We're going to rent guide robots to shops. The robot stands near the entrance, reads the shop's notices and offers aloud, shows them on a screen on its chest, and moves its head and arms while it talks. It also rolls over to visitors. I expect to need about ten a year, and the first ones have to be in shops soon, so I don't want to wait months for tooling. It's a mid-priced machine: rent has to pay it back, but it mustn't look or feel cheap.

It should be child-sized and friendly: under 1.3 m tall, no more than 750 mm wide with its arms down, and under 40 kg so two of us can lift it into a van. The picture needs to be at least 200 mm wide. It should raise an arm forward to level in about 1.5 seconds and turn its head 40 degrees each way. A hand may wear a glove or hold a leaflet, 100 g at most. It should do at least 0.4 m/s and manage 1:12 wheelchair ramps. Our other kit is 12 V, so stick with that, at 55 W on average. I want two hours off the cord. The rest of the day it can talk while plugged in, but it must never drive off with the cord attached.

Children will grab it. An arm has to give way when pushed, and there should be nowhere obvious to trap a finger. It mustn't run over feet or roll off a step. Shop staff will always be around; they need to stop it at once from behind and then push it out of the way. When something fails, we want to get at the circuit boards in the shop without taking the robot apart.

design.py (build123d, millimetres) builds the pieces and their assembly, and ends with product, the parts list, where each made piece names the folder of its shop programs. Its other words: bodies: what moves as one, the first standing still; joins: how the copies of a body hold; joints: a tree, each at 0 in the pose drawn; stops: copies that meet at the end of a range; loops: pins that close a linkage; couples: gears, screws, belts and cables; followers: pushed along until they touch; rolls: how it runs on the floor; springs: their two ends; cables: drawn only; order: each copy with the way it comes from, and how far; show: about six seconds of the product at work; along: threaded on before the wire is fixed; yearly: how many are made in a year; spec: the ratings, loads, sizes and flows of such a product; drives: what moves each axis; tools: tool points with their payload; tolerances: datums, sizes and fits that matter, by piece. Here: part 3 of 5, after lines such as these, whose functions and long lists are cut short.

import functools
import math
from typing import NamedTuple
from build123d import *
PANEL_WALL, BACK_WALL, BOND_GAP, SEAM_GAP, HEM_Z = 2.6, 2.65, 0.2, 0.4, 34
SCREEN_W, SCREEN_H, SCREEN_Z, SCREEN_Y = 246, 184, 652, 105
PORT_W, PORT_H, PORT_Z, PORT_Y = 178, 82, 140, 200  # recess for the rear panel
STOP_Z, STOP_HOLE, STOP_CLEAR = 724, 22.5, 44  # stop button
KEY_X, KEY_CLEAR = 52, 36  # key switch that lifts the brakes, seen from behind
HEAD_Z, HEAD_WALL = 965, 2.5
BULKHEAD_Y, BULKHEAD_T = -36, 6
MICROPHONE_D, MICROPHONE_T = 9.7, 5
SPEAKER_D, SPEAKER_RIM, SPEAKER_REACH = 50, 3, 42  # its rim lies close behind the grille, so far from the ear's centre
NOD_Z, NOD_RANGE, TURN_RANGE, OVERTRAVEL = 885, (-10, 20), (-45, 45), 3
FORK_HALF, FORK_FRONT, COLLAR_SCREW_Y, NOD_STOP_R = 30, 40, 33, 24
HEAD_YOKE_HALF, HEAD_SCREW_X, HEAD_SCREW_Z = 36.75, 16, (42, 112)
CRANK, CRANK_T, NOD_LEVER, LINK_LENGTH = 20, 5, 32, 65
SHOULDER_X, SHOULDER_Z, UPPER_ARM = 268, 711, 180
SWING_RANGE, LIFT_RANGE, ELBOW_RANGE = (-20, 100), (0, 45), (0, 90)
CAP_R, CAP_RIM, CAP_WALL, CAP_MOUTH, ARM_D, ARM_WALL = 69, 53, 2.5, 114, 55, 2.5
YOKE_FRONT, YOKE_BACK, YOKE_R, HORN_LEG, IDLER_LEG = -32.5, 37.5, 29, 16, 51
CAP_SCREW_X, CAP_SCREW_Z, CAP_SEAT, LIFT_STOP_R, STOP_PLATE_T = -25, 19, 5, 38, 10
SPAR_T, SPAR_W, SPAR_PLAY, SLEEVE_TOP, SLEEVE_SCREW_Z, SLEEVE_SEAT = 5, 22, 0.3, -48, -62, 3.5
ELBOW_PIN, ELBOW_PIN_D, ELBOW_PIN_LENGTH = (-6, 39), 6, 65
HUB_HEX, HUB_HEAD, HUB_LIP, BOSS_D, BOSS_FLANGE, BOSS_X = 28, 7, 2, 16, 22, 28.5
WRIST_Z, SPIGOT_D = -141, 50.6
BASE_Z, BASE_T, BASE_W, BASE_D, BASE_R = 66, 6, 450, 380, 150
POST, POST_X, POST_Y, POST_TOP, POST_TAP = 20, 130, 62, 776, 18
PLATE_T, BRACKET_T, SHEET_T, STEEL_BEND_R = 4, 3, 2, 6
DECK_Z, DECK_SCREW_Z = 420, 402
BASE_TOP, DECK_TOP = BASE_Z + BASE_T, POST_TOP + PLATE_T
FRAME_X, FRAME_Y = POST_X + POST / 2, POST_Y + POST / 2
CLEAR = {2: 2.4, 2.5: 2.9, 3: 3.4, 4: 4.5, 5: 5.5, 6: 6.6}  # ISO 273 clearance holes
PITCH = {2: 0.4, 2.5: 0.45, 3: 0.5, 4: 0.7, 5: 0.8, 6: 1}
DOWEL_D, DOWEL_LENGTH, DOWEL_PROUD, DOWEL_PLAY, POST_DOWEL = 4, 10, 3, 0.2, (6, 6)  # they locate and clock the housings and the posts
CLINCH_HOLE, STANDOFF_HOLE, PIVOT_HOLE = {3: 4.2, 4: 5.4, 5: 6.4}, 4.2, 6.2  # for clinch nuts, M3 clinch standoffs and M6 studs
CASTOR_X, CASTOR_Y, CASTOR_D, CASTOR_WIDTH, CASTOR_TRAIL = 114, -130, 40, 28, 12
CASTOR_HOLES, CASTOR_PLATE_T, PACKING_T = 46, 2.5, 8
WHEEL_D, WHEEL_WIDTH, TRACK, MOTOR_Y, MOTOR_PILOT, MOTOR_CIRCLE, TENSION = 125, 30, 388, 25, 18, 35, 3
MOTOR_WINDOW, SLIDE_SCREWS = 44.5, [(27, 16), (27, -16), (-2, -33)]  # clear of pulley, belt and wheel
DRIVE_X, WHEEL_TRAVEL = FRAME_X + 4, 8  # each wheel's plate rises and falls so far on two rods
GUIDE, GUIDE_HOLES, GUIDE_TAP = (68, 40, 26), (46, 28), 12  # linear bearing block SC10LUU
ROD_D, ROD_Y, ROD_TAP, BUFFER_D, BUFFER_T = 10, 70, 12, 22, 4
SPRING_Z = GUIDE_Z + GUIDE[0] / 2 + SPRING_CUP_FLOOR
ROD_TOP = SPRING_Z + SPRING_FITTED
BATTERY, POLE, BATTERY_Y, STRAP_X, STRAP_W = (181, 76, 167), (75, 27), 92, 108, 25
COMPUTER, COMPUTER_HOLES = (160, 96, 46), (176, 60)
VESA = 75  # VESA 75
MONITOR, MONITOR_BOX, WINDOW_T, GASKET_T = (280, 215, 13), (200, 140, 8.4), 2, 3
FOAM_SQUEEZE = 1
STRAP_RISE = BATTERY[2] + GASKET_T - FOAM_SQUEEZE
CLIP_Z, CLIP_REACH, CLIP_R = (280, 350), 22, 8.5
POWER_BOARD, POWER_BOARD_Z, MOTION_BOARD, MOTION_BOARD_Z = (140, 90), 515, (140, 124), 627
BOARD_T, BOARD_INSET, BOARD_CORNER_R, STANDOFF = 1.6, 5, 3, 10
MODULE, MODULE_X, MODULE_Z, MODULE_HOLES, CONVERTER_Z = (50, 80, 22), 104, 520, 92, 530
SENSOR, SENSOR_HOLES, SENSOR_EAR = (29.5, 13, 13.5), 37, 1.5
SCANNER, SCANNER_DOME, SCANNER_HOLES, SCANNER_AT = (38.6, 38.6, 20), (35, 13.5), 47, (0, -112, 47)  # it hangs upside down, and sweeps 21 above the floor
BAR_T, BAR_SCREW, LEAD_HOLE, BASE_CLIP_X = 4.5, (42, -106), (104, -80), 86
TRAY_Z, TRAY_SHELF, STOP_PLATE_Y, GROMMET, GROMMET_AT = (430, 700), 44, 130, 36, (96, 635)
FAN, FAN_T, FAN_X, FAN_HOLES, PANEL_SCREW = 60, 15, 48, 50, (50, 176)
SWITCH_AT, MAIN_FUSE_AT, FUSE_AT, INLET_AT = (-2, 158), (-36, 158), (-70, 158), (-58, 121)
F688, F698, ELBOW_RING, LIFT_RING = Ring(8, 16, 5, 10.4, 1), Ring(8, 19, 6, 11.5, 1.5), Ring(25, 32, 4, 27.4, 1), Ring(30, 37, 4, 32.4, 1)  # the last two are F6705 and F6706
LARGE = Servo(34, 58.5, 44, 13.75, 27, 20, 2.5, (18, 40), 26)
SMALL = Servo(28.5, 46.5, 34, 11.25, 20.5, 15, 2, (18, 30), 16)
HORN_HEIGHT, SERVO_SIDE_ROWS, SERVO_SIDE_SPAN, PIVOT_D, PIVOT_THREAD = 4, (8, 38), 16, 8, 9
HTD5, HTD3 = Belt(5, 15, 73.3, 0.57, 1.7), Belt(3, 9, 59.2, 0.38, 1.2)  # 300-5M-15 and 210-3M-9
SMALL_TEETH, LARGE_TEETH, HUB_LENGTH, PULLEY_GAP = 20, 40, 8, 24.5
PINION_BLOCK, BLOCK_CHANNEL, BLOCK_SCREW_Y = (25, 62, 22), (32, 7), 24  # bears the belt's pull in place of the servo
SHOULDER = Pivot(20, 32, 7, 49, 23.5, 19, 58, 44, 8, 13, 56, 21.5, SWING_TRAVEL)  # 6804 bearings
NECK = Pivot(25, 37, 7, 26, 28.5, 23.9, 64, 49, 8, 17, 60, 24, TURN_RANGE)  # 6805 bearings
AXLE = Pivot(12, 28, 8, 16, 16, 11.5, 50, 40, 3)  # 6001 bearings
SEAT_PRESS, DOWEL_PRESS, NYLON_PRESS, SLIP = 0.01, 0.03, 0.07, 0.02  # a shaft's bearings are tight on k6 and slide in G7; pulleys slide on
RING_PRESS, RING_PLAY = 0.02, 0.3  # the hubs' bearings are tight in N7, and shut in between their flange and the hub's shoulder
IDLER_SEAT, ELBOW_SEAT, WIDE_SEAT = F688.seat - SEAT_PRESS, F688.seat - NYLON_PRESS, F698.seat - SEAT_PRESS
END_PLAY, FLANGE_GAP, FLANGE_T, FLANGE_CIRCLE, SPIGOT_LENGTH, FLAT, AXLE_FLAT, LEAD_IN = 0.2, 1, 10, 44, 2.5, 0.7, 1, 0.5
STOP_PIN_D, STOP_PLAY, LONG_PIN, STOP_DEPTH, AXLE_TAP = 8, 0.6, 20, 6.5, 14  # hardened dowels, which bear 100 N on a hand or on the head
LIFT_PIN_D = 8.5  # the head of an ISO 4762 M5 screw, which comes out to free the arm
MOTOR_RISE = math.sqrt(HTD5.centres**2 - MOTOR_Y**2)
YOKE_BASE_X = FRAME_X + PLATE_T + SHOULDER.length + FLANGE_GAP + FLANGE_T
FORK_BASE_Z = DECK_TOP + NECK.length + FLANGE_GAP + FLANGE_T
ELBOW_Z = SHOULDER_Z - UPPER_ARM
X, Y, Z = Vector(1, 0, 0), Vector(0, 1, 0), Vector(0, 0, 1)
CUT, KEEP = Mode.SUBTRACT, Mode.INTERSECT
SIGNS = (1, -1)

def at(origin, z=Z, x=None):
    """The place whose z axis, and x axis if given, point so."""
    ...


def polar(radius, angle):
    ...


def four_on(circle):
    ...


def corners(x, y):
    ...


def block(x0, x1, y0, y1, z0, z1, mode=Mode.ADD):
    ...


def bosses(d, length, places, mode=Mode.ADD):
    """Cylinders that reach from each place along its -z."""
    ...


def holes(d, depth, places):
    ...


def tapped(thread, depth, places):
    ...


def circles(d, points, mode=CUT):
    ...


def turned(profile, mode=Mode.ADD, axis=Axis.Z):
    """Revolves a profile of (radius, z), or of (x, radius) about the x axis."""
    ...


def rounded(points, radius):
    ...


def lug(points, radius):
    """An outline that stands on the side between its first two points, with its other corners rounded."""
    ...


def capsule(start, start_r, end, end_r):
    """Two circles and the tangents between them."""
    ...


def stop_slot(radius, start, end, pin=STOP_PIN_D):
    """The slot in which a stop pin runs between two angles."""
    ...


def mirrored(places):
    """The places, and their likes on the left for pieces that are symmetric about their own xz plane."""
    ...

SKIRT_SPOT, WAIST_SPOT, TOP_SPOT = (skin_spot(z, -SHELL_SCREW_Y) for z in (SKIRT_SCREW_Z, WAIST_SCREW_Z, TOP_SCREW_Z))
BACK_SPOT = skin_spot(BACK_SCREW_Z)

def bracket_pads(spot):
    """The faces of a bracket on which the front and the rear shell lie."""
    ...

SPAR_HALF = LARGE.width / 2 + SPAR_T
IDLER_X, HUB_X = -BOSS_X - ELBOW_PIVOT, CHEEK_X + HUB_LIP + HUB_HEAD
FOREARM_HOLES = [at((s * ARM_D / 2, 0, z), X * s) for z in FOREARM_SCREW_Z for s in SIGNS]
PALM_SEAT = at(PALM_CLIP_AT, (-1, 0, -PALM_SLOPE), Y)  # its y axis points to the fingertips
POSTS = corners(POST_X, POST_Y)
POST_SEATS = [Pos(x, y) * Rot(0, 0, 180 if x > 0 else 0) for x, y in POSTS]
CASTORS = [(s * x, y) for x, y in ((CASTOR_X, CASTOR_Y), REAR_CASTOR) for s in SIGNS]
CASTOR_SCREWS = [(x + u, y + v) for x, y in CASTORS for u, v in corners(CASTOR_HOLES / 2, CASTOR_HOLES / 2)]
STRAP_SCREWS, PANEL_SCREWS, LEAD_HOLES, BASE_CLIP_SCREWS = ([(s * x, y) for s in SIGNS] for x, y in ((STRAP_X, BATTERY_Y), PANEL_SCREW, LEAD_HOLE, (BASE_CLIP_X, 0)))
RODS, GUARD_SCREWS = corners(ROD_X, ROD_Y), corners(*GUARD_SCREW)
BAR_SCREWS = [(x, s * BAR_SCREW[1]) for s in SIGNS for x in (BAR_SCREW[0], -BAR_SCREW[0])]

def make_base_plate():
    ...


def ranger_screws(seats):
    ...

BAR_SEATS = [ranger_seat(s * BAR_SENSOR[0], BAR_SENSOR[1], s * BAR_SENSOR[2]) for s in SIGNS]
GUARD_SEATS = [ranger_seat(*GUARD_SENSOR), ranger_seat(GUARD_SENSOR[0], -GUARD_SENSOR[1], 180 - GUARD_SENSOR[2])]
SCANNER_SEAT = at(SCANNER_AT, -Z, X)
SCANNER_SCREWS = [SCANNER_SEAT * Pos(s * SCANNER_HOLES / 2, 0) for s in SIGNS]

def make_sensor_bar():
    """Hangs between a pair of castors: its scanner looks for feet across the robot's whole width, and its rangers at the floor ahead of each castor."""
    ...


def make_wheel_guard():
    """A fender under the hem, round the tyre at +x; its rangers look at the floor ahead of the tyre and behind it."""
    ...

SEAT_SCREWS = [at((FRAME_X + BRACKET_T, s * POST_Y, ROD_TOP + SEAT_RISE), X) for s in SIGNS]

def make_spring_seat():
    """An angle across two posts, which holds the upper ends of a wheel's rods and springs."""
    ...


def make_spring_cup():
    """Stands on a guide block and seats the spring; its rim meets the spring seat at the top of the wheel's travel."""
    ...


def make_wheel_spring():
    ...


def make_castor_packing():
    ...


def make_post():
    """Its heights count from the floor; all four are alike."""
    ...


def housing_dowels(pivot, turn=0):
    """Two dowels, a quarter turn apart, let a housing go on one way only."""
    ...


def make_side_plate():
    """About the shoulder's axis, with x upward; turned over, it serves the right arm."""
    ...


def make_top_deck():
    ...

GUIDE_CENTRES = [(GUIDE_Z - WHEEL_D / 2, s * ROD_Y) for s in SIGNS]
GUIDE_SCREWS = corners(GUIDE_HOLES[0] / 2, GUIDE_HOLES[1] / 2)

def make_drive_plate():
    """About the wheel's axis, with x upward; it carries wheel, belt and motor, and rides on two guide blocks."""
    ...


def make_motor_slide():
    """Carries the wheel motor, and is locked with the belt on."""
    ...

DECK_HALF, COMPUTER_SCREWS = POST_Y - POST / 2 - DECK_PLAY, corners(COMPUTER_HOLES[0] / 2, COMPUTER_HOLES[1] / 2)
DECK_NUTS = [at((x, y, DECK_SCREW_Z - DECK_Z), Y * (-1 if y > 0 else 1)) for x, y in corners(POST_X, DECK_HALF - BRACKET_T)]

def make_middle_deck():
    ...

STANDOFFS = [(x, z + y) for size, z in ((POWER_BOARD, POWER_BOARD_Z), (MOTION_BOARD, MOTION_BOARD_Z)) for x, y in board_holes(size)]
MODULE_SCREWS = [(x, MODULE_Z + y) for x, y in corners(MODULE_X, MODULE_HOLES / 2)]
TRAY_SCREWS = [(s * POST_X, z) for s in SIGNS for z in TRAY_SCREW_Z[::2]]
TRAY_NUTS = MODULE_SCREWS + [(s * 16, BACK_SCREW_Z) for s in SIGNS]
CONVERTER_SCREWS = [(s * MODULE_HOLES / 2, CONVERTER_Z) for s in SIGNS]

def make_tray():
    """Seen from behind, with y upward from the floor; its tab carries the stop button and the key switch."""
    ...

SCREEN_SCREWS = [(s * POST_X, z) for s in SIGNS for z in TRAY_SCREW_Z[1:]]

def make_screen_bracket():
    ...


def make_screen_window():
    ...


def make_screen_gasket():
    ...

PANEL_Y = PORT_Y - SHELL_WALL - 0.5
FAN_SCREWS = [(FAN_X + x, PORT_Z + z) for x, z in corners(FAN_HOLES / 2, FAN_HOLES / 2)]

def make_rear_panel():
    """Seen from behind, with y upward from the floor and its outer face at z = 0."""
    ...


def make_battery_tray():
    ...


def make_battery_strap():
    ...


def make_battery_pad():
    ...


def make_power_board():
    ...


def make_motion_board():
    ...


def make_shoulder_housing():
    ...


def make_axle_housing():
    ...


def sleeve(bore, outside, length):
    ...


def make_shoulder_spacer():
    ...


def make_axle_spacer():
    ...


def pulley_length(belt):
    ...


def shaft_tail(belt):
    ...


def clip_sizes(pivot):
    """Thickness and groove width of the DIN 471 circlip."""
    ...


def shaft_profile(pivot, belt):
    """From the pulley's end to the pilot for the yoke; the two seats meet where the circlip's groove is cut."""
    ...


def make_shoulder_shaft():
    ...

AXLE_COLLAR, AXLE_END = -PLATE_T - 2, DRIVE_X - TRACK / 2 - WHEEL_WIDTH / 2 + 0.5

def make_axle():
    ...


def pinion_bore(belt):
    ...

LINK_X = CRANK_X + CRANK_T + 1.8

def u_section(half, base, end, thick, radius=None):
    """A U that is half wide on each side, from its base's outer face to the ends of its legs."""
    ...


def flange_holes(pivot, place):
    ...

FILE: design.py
def make_shoulder_yoke():
    """About the shoulder's centre: the front leg takes the lift servo's hub, the rear leg its idler bearing and its stop pin."""
    base, sweep = YOKE_BASE_X - SHOULDER_X, LIFT_RANGE[1] - LIFT_RANGE[0]
    root = base + BRACKET_T + STEEL_BEND_R + 1
    leg = lambda reach, radius: lug([(root, YOKE_R), (root, -YOKE_R), (reach, -YOKE_R), (reach, YOKE_R)], radius)
    with BuildPart() as part:
        extrude(Plane((0, (YOKE_BACK + YOKE_FRONT) / 2, 0), x_dir=Y, z_dir=-Z) * u_section((YOKE_BACK - YOKE_FRONT) / 2, base, root, BRACKET_T, STEEL_BEND_R), YOKE_R, both=True)
        with BuildSketch(Plane.XZ.offset(-YOKE_FRONT)):
            add(leg(HORN_LEG, 10))
            circles(CLEAR[2.5], four_on(LARGE.horn_circle))
        with BuildSketch(Plane.XZ.offset(BRACKET_T - YOKE_BACK)):
            add(leg(IDLER_LEG, 20))
            circles(WIDE_SEAT, [(0, 0)])
            circles(3, [(CAP_SCREW_X, s * CAP_SCREW_Z) for s in SIGNS])
            add(stop_slot(LIFT_STOP_R, -sweep / 2, sweep / 2, LIFT_PIN_D), mode=CUT)
        extrude(amount=-BRACKET_T)
        flange_holes(SHOULDER, at((base + BRACKET_T, 0, 0), X, Z))
        holes(STOP_PIN_D + DOWEL_PLAY, BRACKET_T, [at((base + BRACKET_T, 0, s * SHOULDER.stop_r), X) for s in SIGNS])
    return part.part


def face_screws(servo):
    return [(row, s * servo.face_span / 2) for row in servo.face_rows for s in SIGNS]


LIFT_PIN = polar(LIFT_STOP_R, -sum(LIFT_RANGE) / 2)


def make_lift_stop_plate():
    """Lies on the lift servo's back, and carries the idler's pivot and the stop pin; x points outward and y upward."""
    half, low, (x, y) = LARGE.width / 2 + 1, LARGE.nose - LARGE.length, LIFT_PIN
    with BuildPart() as part:
        with BuildSketch():
            add(rounded([(-half, -12), (-half, low), (half, low), (x + 9, y - 6), (x + 9, y + 7), (0, 13)], 5))
            circles(6, [(0, 0)])
            circles(5, [LIFT_PIN])
            circles(CLEAR[2.5], [(across, -row) for row, across in face_screws(LARGE)])
            circles(18, [(0, -sum(LARGE.face_rows) / 2)])
        extrude(amount=STOP_PLATE_T)
    return part.part


def make_lift_bearing_plate():
    """Lies on the lift servo's face, and holds the bearing that keeps the arm's load off the horn; x runs to the servo's tail."""
    tail = LARGE.length - LARGE.nose
    with BuildPart() as part:
        with BuildSketch():
            Circle(LIFT_RING.seat / 2 + 5)
            with Locations((tail / 2, 0)):
                RectangleRounded(tail, LARGE.width + 2, 4)
            circles(LIFT_RING.seat - RING_PRESS, [(0, 0)])
            circles(CLEAR[2.5], face_screws(LARGE))
        extrude(amount=SPAR_T)
    return part.part


LIFT_SERVO_SCREWS = [at((x, y, -row), X * (1 if x > 0 else -1)) for x, y in corners(SPAR_HALF, SERVO_SIDE_SPAN / 2) for row in SERVO_SIDE_ROWS]
ELBOW_SERVO_SCREWS = [[at((x, y, row - UPPER_ARM), X * (1 if x > 0 else -1)) for x, y in corners(SPAR_HALF, SMALL.face_span / 2)] for row in SMALL.face_rows]


SPAR_HOLES = [(s * SMALL.face_span / 2, row) for row in SMALL.face_rows for s in SIGNS] + [(s * SERVO_SIDE_SPAN / 2, UPPER_ARM - row) for row in SERVO_SIDE_ROWS for s in SIGNS]


def spar(seat, eye, taps=()):
    """About the elbow, with y upward. One lies flat on each side of the lift servo and of the elbow servo, which space the two."""
    with BuildPart() as part:
        with BuildSketch() as outline:
            with Locations((0, UPPER_ARM / 2)):
                RectangleRounded(SPAR_W, UPPER_ARM, 3)
            Circle(eye)
            fillet([v for v in outline.vertices() if abs(abs(v.X) - SPAR_W / 2) < 0.01 and 0 < v.Y < eye], 8)
            circles(seat, [(0, 0)])
            circles(CLEAR[2.5], SPAR_HOLES)
            circles(ELBOW_PIN_D - DOWEL_PRESS, [ELBOW_PIN])
            for place in taps:
                circles(3, [place])
        extrude(amount=SPAR_T)
    return part.part


def make_arm_spar():
    """The outer one holds the bearing round the elbow's hub."""
    return spar(ELBOW_RING.seat - RING_PRESS, ELBOW_RING.seat / 2 + 5)


def make_inner_spar():
    return spar(BOSS_D - DOWEL_PRESS, BOSS_D / 2 + 8, [(0, UPPER_ARM + SLEEVE_SCREW_Z)])


def make_neck_fork():
    """About the nod axis; the right leg reaches back to anchor the link."""
    base, knee = FORK_BASE_Z - NOD_Z, FORK_BASE_Z - NOD_Z + BRACKET_T + STEEL_BEND_R + 1
    with BuildPart() as part:
        extrude(Plane.XZ * u_section(FORK_HALF, base, knee, BRACKET_T, STEEL_BEND_R), 24, both=True)
        with BuildSketch(Plane.XY.offset(base)):
            RectangleRounded(36, 2 * FORK_FRONT, 8)
        extrude(amount=BRACKET_T)
        with BuildSketch(Plane.YZ.offset(-FORK_HALF)):
            add(lug([(-24, knee), (24, knee), (24, -20), (8, NOD_STOP_R + 9), (-8, NOD_STOP_R + 9), (-24, -20)], 5))
            circles(PIVOT_HOLE, [(0, 0), (0, NOD_STOP_R)])
        with BuildSketch(Plane.YZ.offset(FORK_HALF - BRACKET_T)):
            add(lug([(-24, knee), (24, knee), (24, -24), (NOD_LEVER + 9, -5), (NOD_LEVER + 7, 9), (-9, 10), (-24, -20)], 5))
            circles(PIVOT_HOLE, [(0, 0)])
            circles(CLEAR[4], [(NOD_LEVER, 0)])
        extrude(amount=BRACKET_T)
        flange_holes(NECK, at((0, 0, base + BRACKET_T)))
        holes(STOP_PIN_D + DOWEL_PLAY, BRACKET_T, [at((0, -NECK.stop_r, base + BRACKET_T))])
        holes(3, BRACKET_T, [at((0, s * COLLAR_SCREW_Y, base + BRACKET_T)) for s in SIGNS])
    return part.part


NOD_SERVO_Y, YOKE_WEB_Y = NOD_LEVER - CRANK, BULKHEAD_Y + BULKHEAD_T
NOD_SERVO_SCREWS = [(NOD_SERVO_Y + s * SMALL.face_span / 2, LINK_LENGTH + row) for row in SMALL.face_rows for s in SIGNS]


def make_head_yoke():
    """About the nod axis; its web carries the hood, and its right leg the servo."""
    low, high, root = HEAD_SCREW_Z[0] - 9, HEAD_SCREW_Z[1] + 9, YOKE_WEB_Y + 2 * BRACKET_T
    with BuildPart() as part:
        extrude(Plane.XY.offset(low) * u_section(HEAD_YOKE_HALF, YOKE_WEB_Y, root, BRACKET_T), high - low, dir=Z)
        with BuildSketch(Plane.YZ.offset(HEAD_YOKE_HALF - BRACKET_T), Plane.YZ.offset(-HEAD_YOKE_HALF)):
            Polygon((root, high), (root, low), (-16, 12), (-14, 0), (14, 0), (21, 21), (NOD_SERVO_Y + 18, 50), (NOD_SERVO_Y + 18, high - 20), (0, high), align=None)
            Circle(14)
            Circle(IDLER_SEAT / 2, mode=CUT)
        extrude(amount=BRACKET_T)
        with BuildSketch(Plane.YZ.offset(HEAD_YOKE_HALF - BRACKET_T)):
            circles(SMALL.horn + 1.5, [(NOD_SERVO_Y, LINK_LENGTH)], Mode.ADD)
            circles(CLEAR[2.5], NOD_SERVO_SCREWS, Mode.ADD)
        with BuildSketch(Plane.YZ.offset(-HEAD_YOKE_HALF)):
            add(stop_slot(NOD_STOP_R, 90 - NOD_RANGE[1], 90 - NOD_RANGE[0]))
        extrude(amount=BRACKET_T, mode=CUT)
        holes(CLEAR[4], BRACKET_T, [at((s * HEAD_SCREW_X, YOKE_WEB_Y, z), -Y) for s in SIGNS for z in HEAD_SCREW_Z])
    return part.part


def make_nod_crank():
    with BuildPart() as part:
        with BuildSketch():
            add(capsule((0, 0), 12, (CRANK, 0), 6))
            circles(CLEAR[2], four_on(SMALL.horn_circle))
            circles(4, [(CRANK, 0)])
        extrude(amount=CRANK_T)
    return part.part


def make_nod_link():
    with BuildPart() as part:
        with BuildSketch():
            add(capsule((0, 0), 6.5, (LINK_LENGTH, 0), 6.5))
            circles(6, [(0, 0), (LINK_LENGTH, 0)])
        extrude(amount=BRACKET_T)
    return part.part


# ---------------------------------------------------------------- Bought parts

def thread(d, start, end, male=False, pitch=None):
    return {"male": male, "d": d, "pitch": pitch or PITCH[d], "from": list(start), "to": list(end)}


def threads_at(d, depth, places):
    return [thread(d, place.position, (place * Pos(0, 0, -depth)).position) for place in places]


def hex_socket(across, depth, z):
    with BuildSketch(Plane.XY.offset(z)) as socket:
        RegularPolygon(across / 2, 6, major_radius=False)
    extrude(socket.sketch, -depth, mode=CUT)


@functools.cache
def screw(name):
    standard, size = name.split()
    d, length = map(float, size.lstrip("M").split("x"))
    shank = [(0, -length), (0.38 * d, -length), (d / 2, 0.12 * d - length), (d / 2, 0)]
    with BuildPart() as part:
        if standard == "ISO7380":
            r, height = {2.5: 4.7, 3: 5.7, 4: 7.6, 5: 9.5, 6: 10.5}[d] / 2, 0.55 * d
            turned([*shank, (r, 0), (r, 0.15 * height), (0.85 * r, 0.5 * height), (0.42 * r, height), (0, height)])
            hex_socket(0.6 * d, 0.6 * height, height)
        elif standard == "ISO4762":
            r = {2: 3.8, 2.5: 4.5, 3: 5.5, 4: 7, 5: 8.5}[d] / 2
            turned([*shank, (r, 0), (r, d), (0, d)])
            hex_socket(0.78 * d, 0.55 * d, d)
        elif standard == "ISO4026":
            turned([*shank, (0, 0)])
            hex_socket(d / 2, d / 2, 0)
        else:
            turned([(0, -length), (0.3, -length), (d / 2, 0.8 * d - length), (d / 2, 0), (2.75, 0), (2.75, 1.4), (1.8, 2.4), (0, 2.4)])
    return part.part


def shoulder_screw(length):
    r, top = PIVOT_D / 2 - 0.01, length + 5.5
    with BuildPart() as part:
        turned([(0, -PIVOT_THREAD), (3, -PIVOT_THREAD), (3, 0), (r, 0), (r, length), (6.5, length), (6.5, top), (0, top)])
        hex_socket(4, 3.3, top)
    return part.part


def dowel(d, length):
    r = d / 2
    with BuildPart() as part:
        turned([(0, 0), (0.8 * r, 0), (r, 0.2 * r), (r, length - 0.2 * r), (0.8 * r, length), (0, length)])
    return part.part


def insert(d, length):
    with BuildPart() as part:
        turned([(d / 2, 0), (d / 2 + 0.5, 0), (d / 2 + 0.5, -length), (d / 2, -length)])
    return part.part


def clinch_nut(d):
    shank, (body, height) = CLINCH_HOLE[d], {3: (6.3, 1.5), 4: (7.9, 2), 5: (8.7, 2)}[d]
    with BuildPart() as part:
        turned([(d / 2, -0.9), (shank / 2, -0.9), (shank / 2, 0), (body / 2, 0), (body / 2, height), (d / 2, height)])
    return part.part


def nut(d):
    across, height = {4: (7, 3.2), 6: (10, 5.2), 12: (18, 6)}[d]
    with BuildPart() as part:
        with BuildSketch():
            RegularPolygon(across / 2, 6, major_radius=False)
            Circle(d / 2, mode=CUT)
        extrude(amount=height)
    return part.part


RINGS = {20: 23.8, 25: 28.8, 12: 17.1}  # outside of each bearing's inner ring


def inner_ring(bore, width):
    return sleeve(bore, RINGS[bore], width)


def outer_ring(pivot):
    return sleeve(RINGS[pivot.shaft] + 0.5, pivot.seat, pivot.width)


def inner_of(ring):
    return sleeve(ring.bore, ring.land, ring.width)


def outer_of(ring):
    """Its flange, if it has one, lies at the top, and the shields are sunk."""
    inside, r, top = ring.land / 2 + 0.2, ring.seat / 2, ring.width
    flange = [(r, top - ring.flange), (r + ring.flange, top - ring.flange)] if ring.flange else []
    with BuildPart() as part:
        turned([(inside, 0.3), (r - 1, 0.3), (r - 1, 0), (r, 0), *flange, (r + ring.flange, top), (r - 1, top), (r - 1, top - 0.3), (inside, top - 0.3)])
    return part.part


def circlip(pivot):
    with BuildPart() as part:
        with BuildSketch():
            Circle(min(RINGS[pivot.shaft], pivot.groove + 4.6) / 2)
            Circle(pivot.groove / 2, mode=CUT)
            Rectangle(pivot.shaft, 2.5, align=(Align.MIN, Align.CENTER), mode=CUT)
        extrude(amount=clip_sizes(pivot)[0])
    return part.part


def cable_bush(pivot):
    r = (pivot.bore + NYLON_PRESS) / 2
    with BuildPart() as part:
        turned([(r - 1, -6), (r, -6), (r, 0), (r + 2, 0), (r + 2, 1.5), (r, 1.5), (r - 1, 0.5)])
    return part.part


def servo_holes(servo):
    """Thread, depth and places of the case's tapped holes."""
    faces = [at((*p, z), way) for p in face_screws(servo) for z, way in ((0, Z), (-servo.depth, -Z))]
    sides = [at((row, y, z - servo.depth / 2), (0, y, 0)) for row in SERVO_SIDE_ROWS for y, z in corners(servo.width / 2, SERVO_SIDE_SPAN / 2)]
    return [(2.5, 7, faces), *([(2.5, 6, sides)] if servo is LARGE else [])]


@functools.cache
def servo_case(servo):
    """The output face lies at z = 0, and there is a bus socket in each end."""
    with BuildPart() as part:
        with BuildSketch():
            with Locations((servo.length / 2 - servo.nose, 0)):
                RectangleRounded(servo.length, servo.width, 3)
        extrude(amount=-servo.depth)
        holes(10.1, 6, [at((0, 0, 0))])
        for d, depth, places in servo_holes(servo):
            holes(d, depth, places)
        with Locations((-servo.nose, 0, -servo.depth / 2), (servo.length - servo.nose, 0, -servo.depth / 2)):
            Box(4, 6, 10, mode=CUT)
    return part.part


def horn_holes(servo):
    return [at((*p, HORN_HEIGHT)) for p in four_on(servo.horn_circle)]


@functools.cache
def servo_horn(servo):
    with BuildPart() as part:
        turned([(0, -5.9), (5, -5.9), (5, 0.2), (servo.horn / 2, 0.2), (servo.horn / 2, HORN_HEIGHT - 0.4), (servo.horn / 2 - 0.4, HORN_HEIGHT), (0, HORN_HEIGHT)])
        holes(servo.horn_screw, HORN_HEIGHT, horn_holes(servo))
    return part.part


MOTOR_HOLES, MOTOR_LENGTH = [at((*p, 0), -Z) for p in four_on(MOTOR_CIRCLE)], 147


def gearmotor():
    """Gearhead, motor, brake and encoder, from the flange at z = 0."""
    with BuildPart() as part:
        turned([(4.05, -2), (MOTOR_PILOT / 2, -2), (MOTOR_PILOT / 2, 0), (22.5, 0), (22.5, 45), (21, 45), (21, 111), (19, 111), (19, 133), (17, 133), (17, MOTOR_LENGTH), (0, MOTOR_LENGTH), (0, 12), (4.05, 12)])
        holes(4, 9, MOTOR_HOLES)
    return part.part


def gearmotor_shaft():
    with BuildPart() as part:
        bosses(8, 45.9, [at((0, 0, 11.9))])
        block(4 - FLAT, 5, -5, 5, -34, -5, CUT)
    return part.part


def tip_radius(belt, teeth):
    return belt.pitch * teeth / (2 * math.pi) - belt.cord


def hub_radius(belt, bore):
    return {(5, 8): 11.5, (5, 12): 15, (5, 20): 19, (3, 6): 8, (3, 25): 17}[belt.pitch, bore]


SET_SCREW = {HTD5: (5, 8), HTD3: (4, 5)}  # thread and length


def pulley_thread(belt, bore):
    return thread(SET_SCREW[belt][0], (hub_radius(belt, bore), 0, HUB_LENGTH / 2), (bore / 2, 0, HUB_LENGTH / 2))


@functools.cache
def pulley(belt, teeth, bore):
    """Hub, then the teeth between two flanges."""
    r, length = tip_radius(belt, teeth), pulley_length(belt)
    with BuildPart() as part:
        with BuildSketch(Plane.XY.offset(HUB_LENGTH)):
            Circle(r)
            with PolarLocations(r - 0.13 * belt.pitch, teeth):
                Circle(0.3 * belt.pitch, mode=CUT)
        extrude(amount=length - HUB_LENGTH)
        bosses(2 * r + belt.pitch + 1, 1.5, [at((0, 0, HUB_LENGTH + 1.5)), at((0, 0, length))])
        bosses(2 * hub_radius(belt, bore), HUB_LENGTH, [at((0, 0, HUB_LENGTH))])
        holes(bore, length, [at((0, 0, length))])
        holes(SET_SCREW[belt][0], hub_radius(belt, bore), [at((hub_radius(belt, bore), 0, HUB_LENGTH / 2), X)])
    return part.part


@functools.cache
def toothed_belt(belt):
    """Drawn on the pulleys' tips, with the small pulley at -x."""
    large, small = tip_radius(belt, LARGE_TEETH), tip_radius(belt, SMALL_TEETH)
    with BuildPart() as part:
        with BuildSketch():
            add(capsule((0, 0), large + belt.back, (-belt.centres, 0), small + belt.back))
            add(capsule((0, 0), large, (-belt.centres, 0), small), mode=CUT)
        extrude(amount=belt.width / 2, both=True)
    return part.part


def drive_wheel():
    """From its hub's inner face, with a D bore."""
    r, end = WHEEL_D / 2, WHEEL_WIDTH + 1
    with BuildPart() as part:
        turned([(0, 0), (14, 0), (16, 10), (42, 10), (45, 1), (r - 4, 1), (r, 5), (r, end - 4), (r - 4, end), (45, end), (42, end - 9), (16, end - 9), (14, end), (0, end)])
        with BuildSketch():
            Circle(AXLE.shaft / 2)
            with Locations((AXLE.shaft / 2 - AXLE_FLAT, 0)):
                Rectangle(4, AXLE.shaft, align=(Align.MIN, Align.CENTER), mode=CUT)
        extrude(amount=end, mode=CUT)
    return part.part


def castor_flange():
    with BuildSketch() as outline:
        RectangleRounded(CASTOR_HOLES + 12, CASTOR_HOLES + 12, 6)
        circles(CLEAR[5], corners(CASTOR_HOLES / 2, CASTOR_HOLES / 2))
    return outline.sketch


SWIVEL_RACE = [(16, -CASTOR_PLATE_T), (16, -7), (4, -7), (4, -10.1), (7, -10.1), (7, -11.5), (0, -11.5)]


def castor_plate():
    with BuildPart() as part:
        extrude(castor_flange(), -CASTOR_PLATE_T)
        turned([(0, -CASTOR_PLATE_T), *SWIVEL_RACE])
        holes(16, 2, [at((0, 0, 0))])
    return part.part


CASTOR_AXLE = Vector(0, -CASTOR_TRAIL, CASTOR_D / 2 + PACKING_T - BASE_Z)


def castor_fork(axle):
    half = CASTOR_WIDTH / 2 + 0.5
    with BuildPart() as part:
        with BuildSketch(Plane.YZ):
            Polygon((16, -7.1), (-20, -7.1), (axle.Y - 7, axle.Z), (axle.Y + 6, axle.Z - 3), (16, -14), align=None)
            circles(14, [(axle.Y, axle.Z)], Mode.ADD)
        extrude(amount=half + 2, both=True)
        block(-half, half, -40, 40, -10, -60, CUT)
        holes(8.1, 5, [at((0, 0, -6))])
        bosses(8, 2 * half + 6, [at(axle + X * (half + 3), X)])
    return part.part


def castor_wheel(d):
    r, half = d / 2, CASTOR_WIDTH / 2
    with BuildPart() as part:
        turned([(-half, 4.05), (half, 4.05), (half, r - 3), (half - 3, r), (3 - half, r), (-half, r - 3)], axis=Axis.X)
    return part.part


GUIDE_THREADS = [at((*p, 0)) for p in GUIDE_SCREWS]
ROD_ENDS = [at((0, 0, ROD_TOP - BASE_TOP)), at((0, 0, 0), -Z)]


def guide_block():
    """Its foot lies at z = 0, and its bore along x."""
    length, width, height = GUIDE
    with BuildPart() as part:
        Box(*GUIDE, align=(Align.CENTER, Align.CENTER, Align.MAX))
        for s in SIGNS:
            block(-length, length, s * 10, s * width, 5 - height, -height, CUT)
        holes(ROD_D + 0.05, length, [at((length / 2, 0, -height / 2), X)])
        holes(5, GUIDE_TAP, GUIDE_THREADS)
    return part.part


def guide_rod():
    r, length = ROD_D / 2, ROD_TOP - BASE_TOP
    with BuildPart() as part:
        turned([(0, 0), (r - LEAD_IN, 0), (r, LEAD_IN), (r, length - LEAD_IN), (r - LEAD_IN, length), (0, length)])
        tapped(5, ROD_TAP, ROD_ENDS)
    return part.part


def battery():
    with BuildPart() as part:
        Box(*BATTERY, align=(Align.CENTER, Align.CENTER, Align.MIN))
        fillet(part.edges(), 2.5)
        with Locations(*[(s * POLE[0], POLE[1], BATTERY[2] + 3) for s in SIGNS]):
            Box(6.3, 0.8, 6)
    return part.part


def computer():
    with BuildPart() as part:
        Box(*COMPUTER, align=(Align.CENTER, Align.CENTER, Align.MIN))
        with Locations((0, 0, COMPUTER[2])), GridLocations(0, 8, 1, 11):
            Box(COMPUTER[0], 4, 14, mode=CUT)
        with BuildSketch():
            RectangleRounded(COMPUTER_HOLES[0] + 14, COMPUTER_HOLES[1] + 14, 4)
            circles(CLEAR[4], COMPUTER_SCREWS)
        extrude(amount=SHEET_T)
    return part.part


VESA_HOLES = [at((x, y, 0), -Z) for x, y in corners(VESA / 2, VESA / 2)]


def monitor():
    with BuildPart() as part:
        Box(*MONITOR_BOX, align=(Align.CENTER, Align.CENTER, Align.MIN))
        with Locations((0, 0, MONITOR_BOX[2])):
            Box(*MONITOR, align=(Align.CENTER, Align.CENTER, Align.MIN))
        holes(4, 8, VESA_HOLES)
    return part.part


def cased_module():
    with BuildPart() as part:
        Box(*MODULE, align=(Align.CENTER, Align.CENTER, Align.MIN))
        with BuildSketch():
            RectangleRounded(24, MODULE_HOLES + 12, 4)
            circles(CLEAR[4], [(0, s * MODULE_HOLES / 2) for s in SIGNS])
        extrude(amount=SHEET_T)
    return part.part


def fan():
    with BuildPart() as part:
        with BuildSketch():
            RectangleRounded(FAN, FAN, 4)
            Circle(FAN / 2 - 1.5, mode=CUT)
            Circle(13)
            with PolarLocations(20, 7):
                Rectangle(18.5, 5, rotation=25)
            circles(4.3, corners(FAN_HOLES / 2, FAN_HOLES / 2))
        extrude(amount=-FAN_T)
    return part.part


def ranger():
    with BuildPart() as part:
        Box(*SENSOR, align=(Align.CENTER, Align.CENTER, Align.MIN))
        with BuildSketch():
            SlotCenterToCenter(SENSOR_HOLES, 7.5)
            circles(3.2, [(s * SENSOR_HOLES / 2, 0) for s in SIGNS])
        extrude(amount=SENSOR_EAR)
    return part.part


def scanner():
    with BuildPart() as part:
        with BuildSketch():
            RectangleRounded(*SCANNER[:2], 5)
        extrude(amount=SCANNER[2])
        bosses(*SCANNER_DOME, [at((0, 0, SCANNER[2]), -Z)])
        with BuildSketch():
            SlotCenterToCenter(SCANNER_HOLES, 7.5)
            circles(3.2, [(s * SCANNER_HOLES / 2, 0) for s in SIGNS])
        extrude(amount=SENSOR_EAR)
    return part.part

def panel_part(profile):
    with BuildPart() as part:
        turned([(0, profile[0][1]), *profile, (0, profile[-1][1])])
    return part.part


FUSE_HOLDER = [(2, -38), (2, -30), (5, -30), (5, -11), (6, -11), (6, 0), (8, 0), (8, 3), (6.5, 3), (6.5, 11)]
INLET = [(4.5, -20), (4.5, -11), (6, -11), (6, 0), (8, 0), (8, 3), (4, 3), (4, -7)]
PLUG = [(4, -7), (4, 3), (7, 3), (7, 30), (3.5, 42)]
TOGGLE = [(11, -26), (11, -SHEET_T), (6, -SHEET_T), (6, 8), (1.8, 8), (2.8, 22)]
STOP_HEAD = [(11, -14), (11, 0), (14.5, 0), (14.5, 12), (9, 12), (9, 21), (20, 21), (20, 29), (17, 33), (8, 35)]
KEY_HEAD = [*STOP_HEAD[:4], (12, 14), (12, 22), (10, 23)]


def contact_block():
    with BuildPart() as part:
        block(-15, 15, -17, 17, -BRACKET_T, -44)
        holes(22, 12, [at((0, 0, -BRACKET_T))])
    return part.part


def grommet():
    r = GROMMET / 2
    with BuildPart() as part:
        turned([(r - 3, -2), (r + 2.5, -2), (r + 2.5, 0), (r, 0), (r, BRACKET_T), (r + 2.5, BRACKET_T), (r + 2.5, BRACKET_T + 2), (r - 3, BRACKET_T + 2)])
    return part.part


def cable_clip():
    with BuildPart() as part:
        with BuildSketch(Plane.XZ):
            with Locations((-7, 0)):
                Rectangle(CLIP_REACH + 7, SHEET_T, align=Align.MIN)
            circles(2 * CLIP_R, [(CLIP_REACH, CLIP_R)], Mode.ADD)
            circles(2 * CLIP_R - 2.4, [(CLIP_REACH, CLIP_R)])
        extrude(amount=6, both=True)
        holes(CLEAR[5], SHEET_T, [at((0, 0, SHEET_T))])
    return part.part


def speaker():
    r = SPEAKER_D / 2
    with BuildPart() as part:
        turned([(0, -26), (18, -26), (18, -12), (r - 2.5, -3), (r - 2.5, 0), (r, 0), (r, SPEAKER_RIM), (r - 3, SPEAKER_RIM), (8, -5), (0, -2)])
    return part.part


def microphone():
    with BuildPart() as part:
        Cylinder(MICROPHONE_D / 2, MICROPHONE_T, align=(Align.CENTER, Align.CENTER, Align.MIN))
    return part.part


# ---------------------------------------------------------------- Places. Of each pair, the one at +x comes first

ROUND_ABOUT = Rot(0, 0, 180)
FLIP = Rot(180, 0, 0)
HEAD, NOD = Pos(0, 0, HEAD_Z), Pos(0, 0, NOD_Z)
SHOULDERS = [Pos(s * SHOULDER_X, 0, SHOULDER_Z) for s in SIGNS]
ARMPITS = [SHOULDERS[0], SHOULDERS[1] * ROUND_ABOUT]
ELBOWS = [Pos(SHOULDER_X, 0, ELBOW_Z), Pos(-SHOULDER_X, 0, ELBOW_Z) * ROUND_ABOUT]
SWINGS = mirrored([at((FRAME_X + PLATE_T, 0, SHOULDER_Z), X, Z)])
TURN = [at((0, 0, DECK_TOP), Z, -X)]
NECK_SEAT = [TURN[0] * Rot(0, 0, 90)]
SHOULDER_SEATS = [SWINGS[0] * Rot(0, 0, -90), SWINGS[1]]
DRIVES = [side * at((DRIVE_X, 0, WHEEL_D / 2), -X, Z) for side in (Pos(), ROUND_ABOUT)]
SLIDES = [drive * Pos(MOTOR_RISE, MOTOR_Y) for drive in DRIVES]
MOTORS = [slide * Pos(0, 0, PLATE_T) for slide in SLIDES]
SWING_SERVOS = [swing * Pos(-HTD5.centres, 0) * Rot(0, 180, 0) for swing in SWINGS]
TURN_SERVO = [TURN[0] * Pos(-HTD3.centres, 0) * Rot(0, 180, 0)]
BLOCKS = [servo * Pos(0, 0, PLATE_T) for servo in SWING_SERVOS + TURN_SERVO]
LIFT_SERVOS = [shoulder * at((0, -LARGE.depth / 2, 0), -Y, -Z) for shoulder in SHOULDERS]
ELBOW_SERVOS = [elbow * at((SMALL.depth / 2, 0, 0), X, Z) for elbow in ELBOWS]
NOD_SERVO = [NOD * at((HEAD_YOKE_HALF - BRACKET_T, NOD_SERVO_Y, LINK_LENGTH), X, Z)]
LIFT_IDLERS = [shoulder * at((0, YOKE_BACK + F698.flange - F698.width, 0), Y) for shoulder in SHOULDERS]
LIFT_PLATES = [shoulder * at((0, LARGE.depth / 2 + STOP_PLATE_T * (s > 0), 0), -Y * s, X * s) for shoulder, s in zip(SHOULDERS, SIGNS)]
ELBOW_IDLERS = [elbow * at((IDLER_X + 5.2, 0, 0), -X) for elbow in ELBOWS]
ELBOW_WELLS = [elbow * at((HUB_X, 0, 0), X, Z) for elbow in ELBOWS]
OUTER_SPARS, INNER_SPARS = ([at((s * (SHOULDER_X + way * (SPAR_HALF - SPAR_T / 2)) - SPAR_T / 2, 0, ELBOW_Z), X, Y) for s in SIGNS] for way in SIGNS)
NOD_BEARINGS = [NOD * at((s * (HEAD_YOKE_HALF - 4), 0, 0), X * s) for s in SIGNS]
NOD_STUDS = [NOD * at((s * FORK_HALF, 0, z), X * s) for s, z in ((1, 0), (-1, 0), (-1, NOD_STOP_R))]
CASTOR_SEATS, REAR_CASTOR_SEATS = ([Pos(*p, BASE_Z - PACKING_T) * turn for p in pair] for pair, turn in ((CASTORS[:2], Pos()), (CASTORS[2:], ROUND_ABOUT)))
TRAY, REAR_PANEL = at((0, FRAME_Y, 0), Y, -X), at((0, PANEL_Y, 0), Y, -X)
SCREEN = at((0, -FRAME_Y, 0), -Y, X)
MONITOR_SEAT = SCREEN * Pos(0, SCREEN_Z, BRACKET_T)
WINDOW_SEAT = MONITOR_SEAT * Pos(0, 0, MONITOR_BOX[2] + MONITOR[2] + GASKET_T - FOAM_SQUEEZE)
CLIPS = [at((s * POST_X, FRAME_Y, z), Y, X * -s) for s in SIGNS for z in CLIP_Z]
CLIPS += [*(ROUND_ABOUT * clip for clip in CLIPS), *(at((x, y, BASE_Z), -Z, X * -x) for x, y in BASE_CLIP_SCREWS)]
STOP_SEAT, KEY_SEAT = (TRAY * Pos(x, STOP_Z + 2, STOP_PLATE_Y - FRAME_Y) for x in (0, KEY_X))
POWER_SEAT, MOTION_SEAT = (TRAY * Pos(0, z, STANDOFF) for z in (POWER_BOARD_Z, MOTION_BOARD_Z))
AMPLIFIER_SEAT, RECEIVER_SEAT = (TRAY * Pos(s * MODULE_X, MODULE_Z, BRACKET_T) for s in SIGNS)
BATTERY_SEAT, CONVERTER_SEAT = Pos(0, BATTERY_Y, BASE_TOP + SHEET_T), TRAY * Pos(0, CONVERTER_Z) * FLIP * Rot(0, 0, 90)
SIDE_SPOTS, TOP_SPOTS = mirrored([SKIRT_SPOT, WAIST_SPOT]), mirrored([TOP_SPOT])
LINK_PINS = [NOD * at((LINK_X + BRACKET_T + 0.2, NOD_LEVER, z), X) for z in (LINK_LENGTH, 0)]


def on(frames, *places):
    return [frame * place for frame in frames for place in places]


def up(z):
    return Pos(0, 0, z)


def under(points, z):
    return [Pos(x, y, z) * FLIP for x, y in points]


def over(points, z):
    return [Pos(x, y, z) for x, y in points]


def both_ways(places):
    return on([Pos(), ROUND_ABOUT], *places)


def bearing_places(frames, pivot):
    return on(frames, up(0), up(pivot.width + pivot.span))


def large_pulleys(frames, belt):
    return on(frames, up(shaft_tail(belt) + 1))


def small_pulleys(servos, belt):
    return on(servos, up(HORN_HEIGHT + PULLEY_GAP + pulley_length(belt)) * FLIP)


def belt_level(belt):
    return up(HUB_LENGTH + belt.width / 2 + 2.5)


def set_screws(pulleys, flat_r, belt):
    return on(pulleys, at((flat_r + SET_SCREW[belt][1], 0, HUB_LENGTH / 2), X))


def servo_screws(servos, servo, thick):
    return on(servos, *over(face_screws(servo), thick))


def horn_screws(servos, servo, thick):
    return on(servos, *over(four_on(servo.horn_circle), HORN_HEIGHT + thick))


def flange_pins(frames, pivot):
    """Each stands through the flange: its foot runs in the stop groove, and its head clocks the yoke."""
    return on(frames, Pos(pivot.stop_r, 0, pivot.length + FLANGE_GAP + FLANGE_T + BRACKET_T - LONG_PIN))


def housing_pins(frames, pivot):
    return on(frames, *over(housing_dowels(pivot), -DOWEL_PROUD))


def bore_mouths(frames, pivot, belt):
    profile = shaft_profile(pivot, belt)
    return on(frames, up(profile[0][1]) * FLIP, up(profile[-1][1]))


def flange_screws(frames, pivot):
    return on(frames, *over(four_on(FLANGE_CIRCLE), pivot.length + FLANGE_GAP + FLANGE_T + BRACKET_T))


def forearm_places(radius):
    return on(on(ELBOWS, *FOREARM_HOLES), up(radius - ARM_D / 2))


def put(piece, places):
    return [place * piece for place in places]


AXLE_PULLEYS, MOTOR_PULLEYS = on(DRIVES, up(AXLE_COLLAR) * FLIP), on(SLIDES, up(AXLE_COLLAR) * FLIP)
PINION_BEARINGS = on(BLOCKS, up(BLOCK_CHANNEL[1] + F698.width - F698.flange) * FLIP, up(PINION_BLOCK[2] + F698.flange - F698.width))
LIFT_FRONT_BEARINGS, ELBOW_HUB_BEARINGS = (on(servos, up(SPAR_T + ring.flange - ring.width)) for servos, ring in ((LIFT_SERVOS, LIFT_RING), (ELBOW_SERVOS, ELBOW_RING)))
GUIDES = on(DRIVES, *over(GUIDE_CENTRES, -PLATE_T))
SENSOR_SEATS = both_ways(BAR_SEATS) + both_ways(GUARD_SEATS)
PALM_CLIPS = on(ELBOWS, up(WRIST_Z) * PALM_SEAT)
WHEELS = on(AXLE_PULLEYS, up(pulley_length(HTD5)))
WHEEL_BELTS = on(AXLE_PULLEYS, belt_level(HTD5) * Rot(0, 0, 180 - math.degrees(math.atan2(MOTOR_Y, MOTOR_RISE))))
SHELL_PADS = [side * pad for spot in (SKIRT_SPOT, WAIST_SPOT, TOP_SPOT) for side in (Pos(), ROUND_ABOUT) for pad in bracket_pads(spot)]
PANEL_SEATS = on(TOP_SPOTS, up(BOND_GAP + PANEL_WALL)) + on(on([ROUND_ABOUT], *TOP_SPOTS, BACK_SPOT), up(BOND_GAP + BACK_WALL))

if __name__ == "__main__":
    assembly = Compound(children=[
        up(BASE_Z) * make_base_plate(),  # Base plate-1
        *put(make_post(), POST_SEATS),  # Post
        *put(dowel(DOWEL_D, DOWEL_LENGTH), on(POST_SEATS, Pos(*POST_DOWEL, BASE_TOP - DOWEL_PROUD))),  # Post dowel
        up(DECK_Z) * make_middle_deck(),  # Middle deck-1
        TURN[0] * make_top_deck(),  # Top deck-1
        *put(screw("ISO7380 M6x20"), under(POSTS, BASE_Z) + over(POSTS, DECK_TOP)),  # Post screw
        *put(clinch_nut(5), on([up(DECK_Z)], *DECK_NUTS)),  # Deck nut
        *put(screw("ISO7380 M5x25"), [at((x, y, DECK_SCREW_Z), (0, y, 0)) for x, y in corners(POST_X, FRAME_Y)]),  # Deck screw

        *put(make_castor_packing(), over(CASTORS, BASE_Z)),  # Castor packing
        *put(castor_plate(), CASTOR_SEATS),  # Castor plate
        *put(castor_fork(CASTOR_AXLE), CASTOR_SEATS),  # Castor fork
        *put(castor_wheel(CASTOR_D), on(CASTOR_SEATS, Pos(CASTOR_AXLE))),  # Castor wheel
        *put(castor_plate(), REAR_CASTOR_SEATS),  # Rear castor plate
        *put(castor_fork(CASTOR_AXLE), REAR_CASTOR_SEATS),  # Rear castor fork
        *put(castor_wheel(CASTOR_D), on(REAR_CASTOR_SEATS, Pos(CASTOR_AXLE))),  # Rear castor wheel
        *put(screw("ISO7380 M5x16"), under(CASTOR_SCREWS, BASE_Z - PACKING_T - CASTOR_PLATE_T)),  # Castor screw
        *put(make_sensor_bar(), both_ways([Pos()])),  # Sensor bar
        *put(screw("ISO7380 M5x10"), under(BAR_SCREWS, BASE_Z - BAR_T)),  # Sensor bar screw
        *put(make_wheel_guard(), both_ways([Pos()])),  # Wheel guard
        *put(screw("ISO7380 M5x10"), under(GUARD_SCREWS, BASE_Z - BAR_T)),  # Guard screw
        *put(ranger(), SENSOR_SEATS),  # Range sensor
        *put(screw("TAPPING 2.9x9.5"), on(ranger_screws(SENSOR_SEATS), up(SENSOR_EAR))),  # Sensor screw
        *put(scanner(), both_ways([SCANNER_SEAT])),  # Scanner
        *put(screw("TAPPING 2.9x9.5"), on(both_ways(SCANNER_SCREWS), up(SENSOR_EAR))),  # Scanner screw
        *put(cable_bush(SHOULDER), over(LEAD_HOLES, BASE_TOP)),  # Base cable bush

        *put(guide_rod(), over(RODS, BASE_TOP)),  # Guide rod
        *put(screw("ISO7380 M5x16"), under(RODS, BASE_Z)),  # Lower rod screw
        *put(sleeve(ROD_D + 0.2, BUFFER_D, BUFFER_T), over(RODS, BASE_TOP)),  # Buffer ring
        *put(guide_block(), GUIDES),  # Guide block
        *put(screw("ISO7380 M5x12"), on(GUIDES, *over(GUIDE_SCREWS, PLATE_T))),  # Guide screw
        *put(make_spring_cup(), over(RODS, SPRING_Z)),  # Spring cup
        *put(make_wheel_spring(), over(RODS, SPRING_Z)),  # Wheel spring
        *put(make_spring_seat(), both_ways([Pos()])),  # Spring seat
        *put(screw("ISO7380 M5x12"), over(RODS, ROD_TOP + BRACKET_T)),  # Upper rod screw
        *put(screw("ISO7380 M5x12"), both_ways(SEAT_SCREWS)),  # Seat screw
        *put(make_drive_plate(), DRIVES),  # Drive plate
        *put(make_axle_housing(), DRIVES),  # Axle housing
        *put(dowel(DOWEL_D, DOWEL_LENGTH), housing_pins(DRIVES, AXLE)),  # Axle dowel
        *put(make_axle(), DRIVES),  # Axle
        *put(inner_ring(AXLE.shaft, AXLE.width), bearing_places(DRIVES, AXLE)),  # Axle bearing inner
        *put(outer_ring(AXLE), bearing_places(DRIVES, AXLE)),  # Axle bearing outer
        *put(make_axle_spacer(), on(DRIVES, up(AXLE.width))),  # Axle spacer
        *put(circlip(AXLE), on(DRIVES, up(2 * AXLE.width + AXLE.span + 0.05))),  # Axle circlip
        *put(screw("ISO7380 M5x12"), on(DRIVES, *under(four_on(AXLE.circle), -PLATE_T))),  # Axle housing screw
        *put(make_motor_slide(), SLIDES),  # Motor slide
        *put(screw("ISO7380 M5x8"), on(SLIDES, *under(SLIDE_SCREWS, -PLATE_T))),  # Motor slide screw
        *put(gearmotor(), MOTORS),  # Wheel motor
        *put(gearmotor_shaft(), MOTORS),  # Wheel motor shaft
        *put(screw("ISO7380 M4x10"), on(MOTORS, *under(four_on(MOTOR_CIRCLE), -PLATE_T))),  # Motor screw
        *put(pulley(HTD5, LARGE_TEETH, AXLE.shaft), AXLE_PULLEYS),  # Axle pulley
        *put(pulley(HTD5, SMALL_TEETH, pinion_bore(HTD5)), MOTOR_PULLEYS),  # Motor pulley
        *put(screw("ISO4026 M5x8"), set_screws(AXLE_PULLEYS, AXLE.shaft / 2 - AXLE_FLAT, HTD5)),  # Axle set screw
        *put(screw("ISO4026 M5x8"), set_screws(MOTOR_PULLEYS, pinion_bore(HTD5) / 2 - FLAT, HTD5)),  # Motor set screw
        *put(toothed_belt(HTD5), WHEEL_BELTS),  # Wheel belt
        *put(drive_wheel(), WHEELS),  # Drive wheel
        *put(sleeve(5.3, 15, 1.2), on(WHEELS, up(WHEEL_WIDTH + 1))),  # Wheel washer
        *put(screw("ISO7380 M5x12"), on(WHEELS, up(WHEEL_WIDTH + 2.2))),  # Wheel screw

        Pos(0, BATTERY_Y, BASE_TOP) * make_battery_tray(),  # Battery tray-1
        BATTERY_SEAT * battery(),  # Battery-1
        BATTERY_SEAT * up(STRAP_RISE - GASKET_T) * make_battery_pad(),  # Battery pad-1
        BATTERY_SEAT * make_battery_strap(),  # Battery strap-1
        *put(screw("ISO7380 M5x10"), over(STRAP_SCREWS, BASE_TOP + 2 * SHEET_T)),  # Strap screw
        REAR_PANEL * make_rear_panel(),  # Rear panel-1
        *put(screw("ISO7380 M5x8"), over(PANEL_SCREWS, BASE_TOP + SHEET_T)),  # Rear panel screw
        REAR_PANEL * Pos(FAN_X, PORT_Z, -SHEET_T) * fan(),  # Fan-1
        *put(screw("ISO7380 M4x20"), on([REAR_PANEL], *over(FAN_SCREWS, 0))),  # Fan screw
        *put(nut(4), on([REAR_PANEL], *under(FAN_SCREWS, -SHEET_T - FAN_T))),  # Fan nut
        REAR_PANEL * Pos(*SWITCH_AT) * panel_part(TOGGLE),  # Main switch-1
        REAR_PANEL * Pos(*MAIN_FUSE_AT) * panel_part(FUSE_HOLDER),  # Main fuse-1
        REAR_PANEL * Pos(*FUSE_AT) * panel_part(FUSE_HOLDER),  # Inlet fuse-1
        REAR_PANEL * Pos(*INLET_AT) * panel_part(INLET),  # Inlet-1
        REAR_PANEL * Pos(*INLET_AT) * panel_part(PLUG),  # Adapter plug-1
        *put(nut(12), on([REAR_PANEL], *over([SWITCH_AT], 0), *under([MAIN_FUSE_AT, FUSE_AT, INLET_AT], -SHEET_T))),  # Panel nut

        *put(cable_clip(), CLIPS),  # Cable clip
        *put(screw("ISO7380 M5x12"), on(CLIPS, up(SHEET_T))),  # Clip screw
        up(DECK_Z) * computer(),  # Computer-1
        *put(clinch_nut(4), under(COMPUTER_SCREWS, DECK_Z - BRACKET_T)),  # Computer nut
        *put(screw("ISO7380 M4x8"), over(COMPUTER_SCREWS, DECK_Z + SHEET_T)),  # Computer screw
        SCREEN * make_screen_bracket(),  # Screen bracket-1
        *put(screw("ISO7380 M5x12"), on([SCREEN], *over(SCREEN_SCREWS, BRACKET_T))),  # Screen bracket screw
        MONITOR_SEAT * monitor(),  # Screen-1
        *put(screw("ISO7380 M4x10"), on([MONITOR_SEAT], *under(corners(VESA / 2, VESA / 2), -BRACKET_T))),  # Screen screw
        WINDOW_SEAT * make_screen_window(),  # Screen window-1
        *put(make_screen_gasket(), on([WINDOW_SEAT], up(FOAM_SQUEEZE - GASKET_T), up(WINDOW_T))),  # Screen gasket
        TRAY * make_tray(),  # Tray-1
        *put(screw("ISO7380 M5x12"), on([TRAY], *over(TRAY_SCREWS, BRACKET_T))),  # Tray screw
        *put(clinch_nut(4), on([TRAY], *under(TRAY_NUTS, 0))),  # Tray nut
        *put(sleeve(3, STANDOFF_HOLE, STANDOFF), on([TRAY], *over(STANDOFFS, 0))),  # Standoff
        *put(grommet(), on([TRAY], *over([(s * GROMMET_AT[0], GROMMET_AT[1]) for s in SIGNS], 0))),  # Grommet
        POWER_SEAT * make_power_board(),  # Power board-1
        MOTION_SEAT * make_motion_board(),  # Motion board-1
        *put(screw("ISO7380 M3x8"), on([TRAY], *over(STANDOFFS, STANDOFF + BOARD_T))),  # Board screw
        AMPLIFIER_SEAT * cased_module(),  # Amplifier-1
        RECEIVER_SEAT * cased_module(),  # Wireless receiver-1
        *put(screw("ISO7380 M4x8"), on([TRAY], *over(MODULE_SCREWS, BRACKET_T + SHEET_T))),  # Module screw
        CONVERTER_SEAT * cased_module(),  # Converter-1
        *put(clinch_nut(4), on([TRAY], *over(CONVERTER_SCREWS, BRACKET_T))),  # Converter nut
        *put(screw("ISO7380 M4x8"), on([TRAY], *under(CONVERTER_SCREWS, -SHEET_T))),  # Converter screw
        STOP_SEAT * panel_part(STOP_HEAD),  # Stop button-1
        STOP_SEAT * contact_block(),  # Stop contact block-1
        KEY_SEAT * panel_part(KEY_HEAD),  # Brake release switch-1
        KEY_SEAT * contact_block(),  # Release contact block-1

        *put(make_side_plate(), [SWINGS[0] * up(-PLATE_T) * FLIP, SWINGS[1]]),  # Side plate
        *put(make_shoulder_housing(), SHOULDER_SEATS),  # Shoulder housing
        *put(dowel(DOWEL_D, DOWEL_LENGTH), housing_pins(SHOULDER_SEATS, SHOULDER)),  # Shoulder dowel
        *put(make_shoulder_shaft(), SWINGS),  # Shoulder shaft
        *put(inner_ring(SHOULDER.shaft, SHOULDER.width), bearing_places(SWINGS, SHOULDER)),  # Shoulder bearing inner
        *put(outer_ring(SHOULDER), bearing_places(SWINGS, SHOULDER)),  # Shoulder bearing outer
        *put(make_shoulder_spacer(), on(SWINGS, up(SHOULDER.width))),  # Shoulder spacer
        *put(circlip(SHOULDER), on(SWINGS, up(-1.25))),  # Shoulder circlip
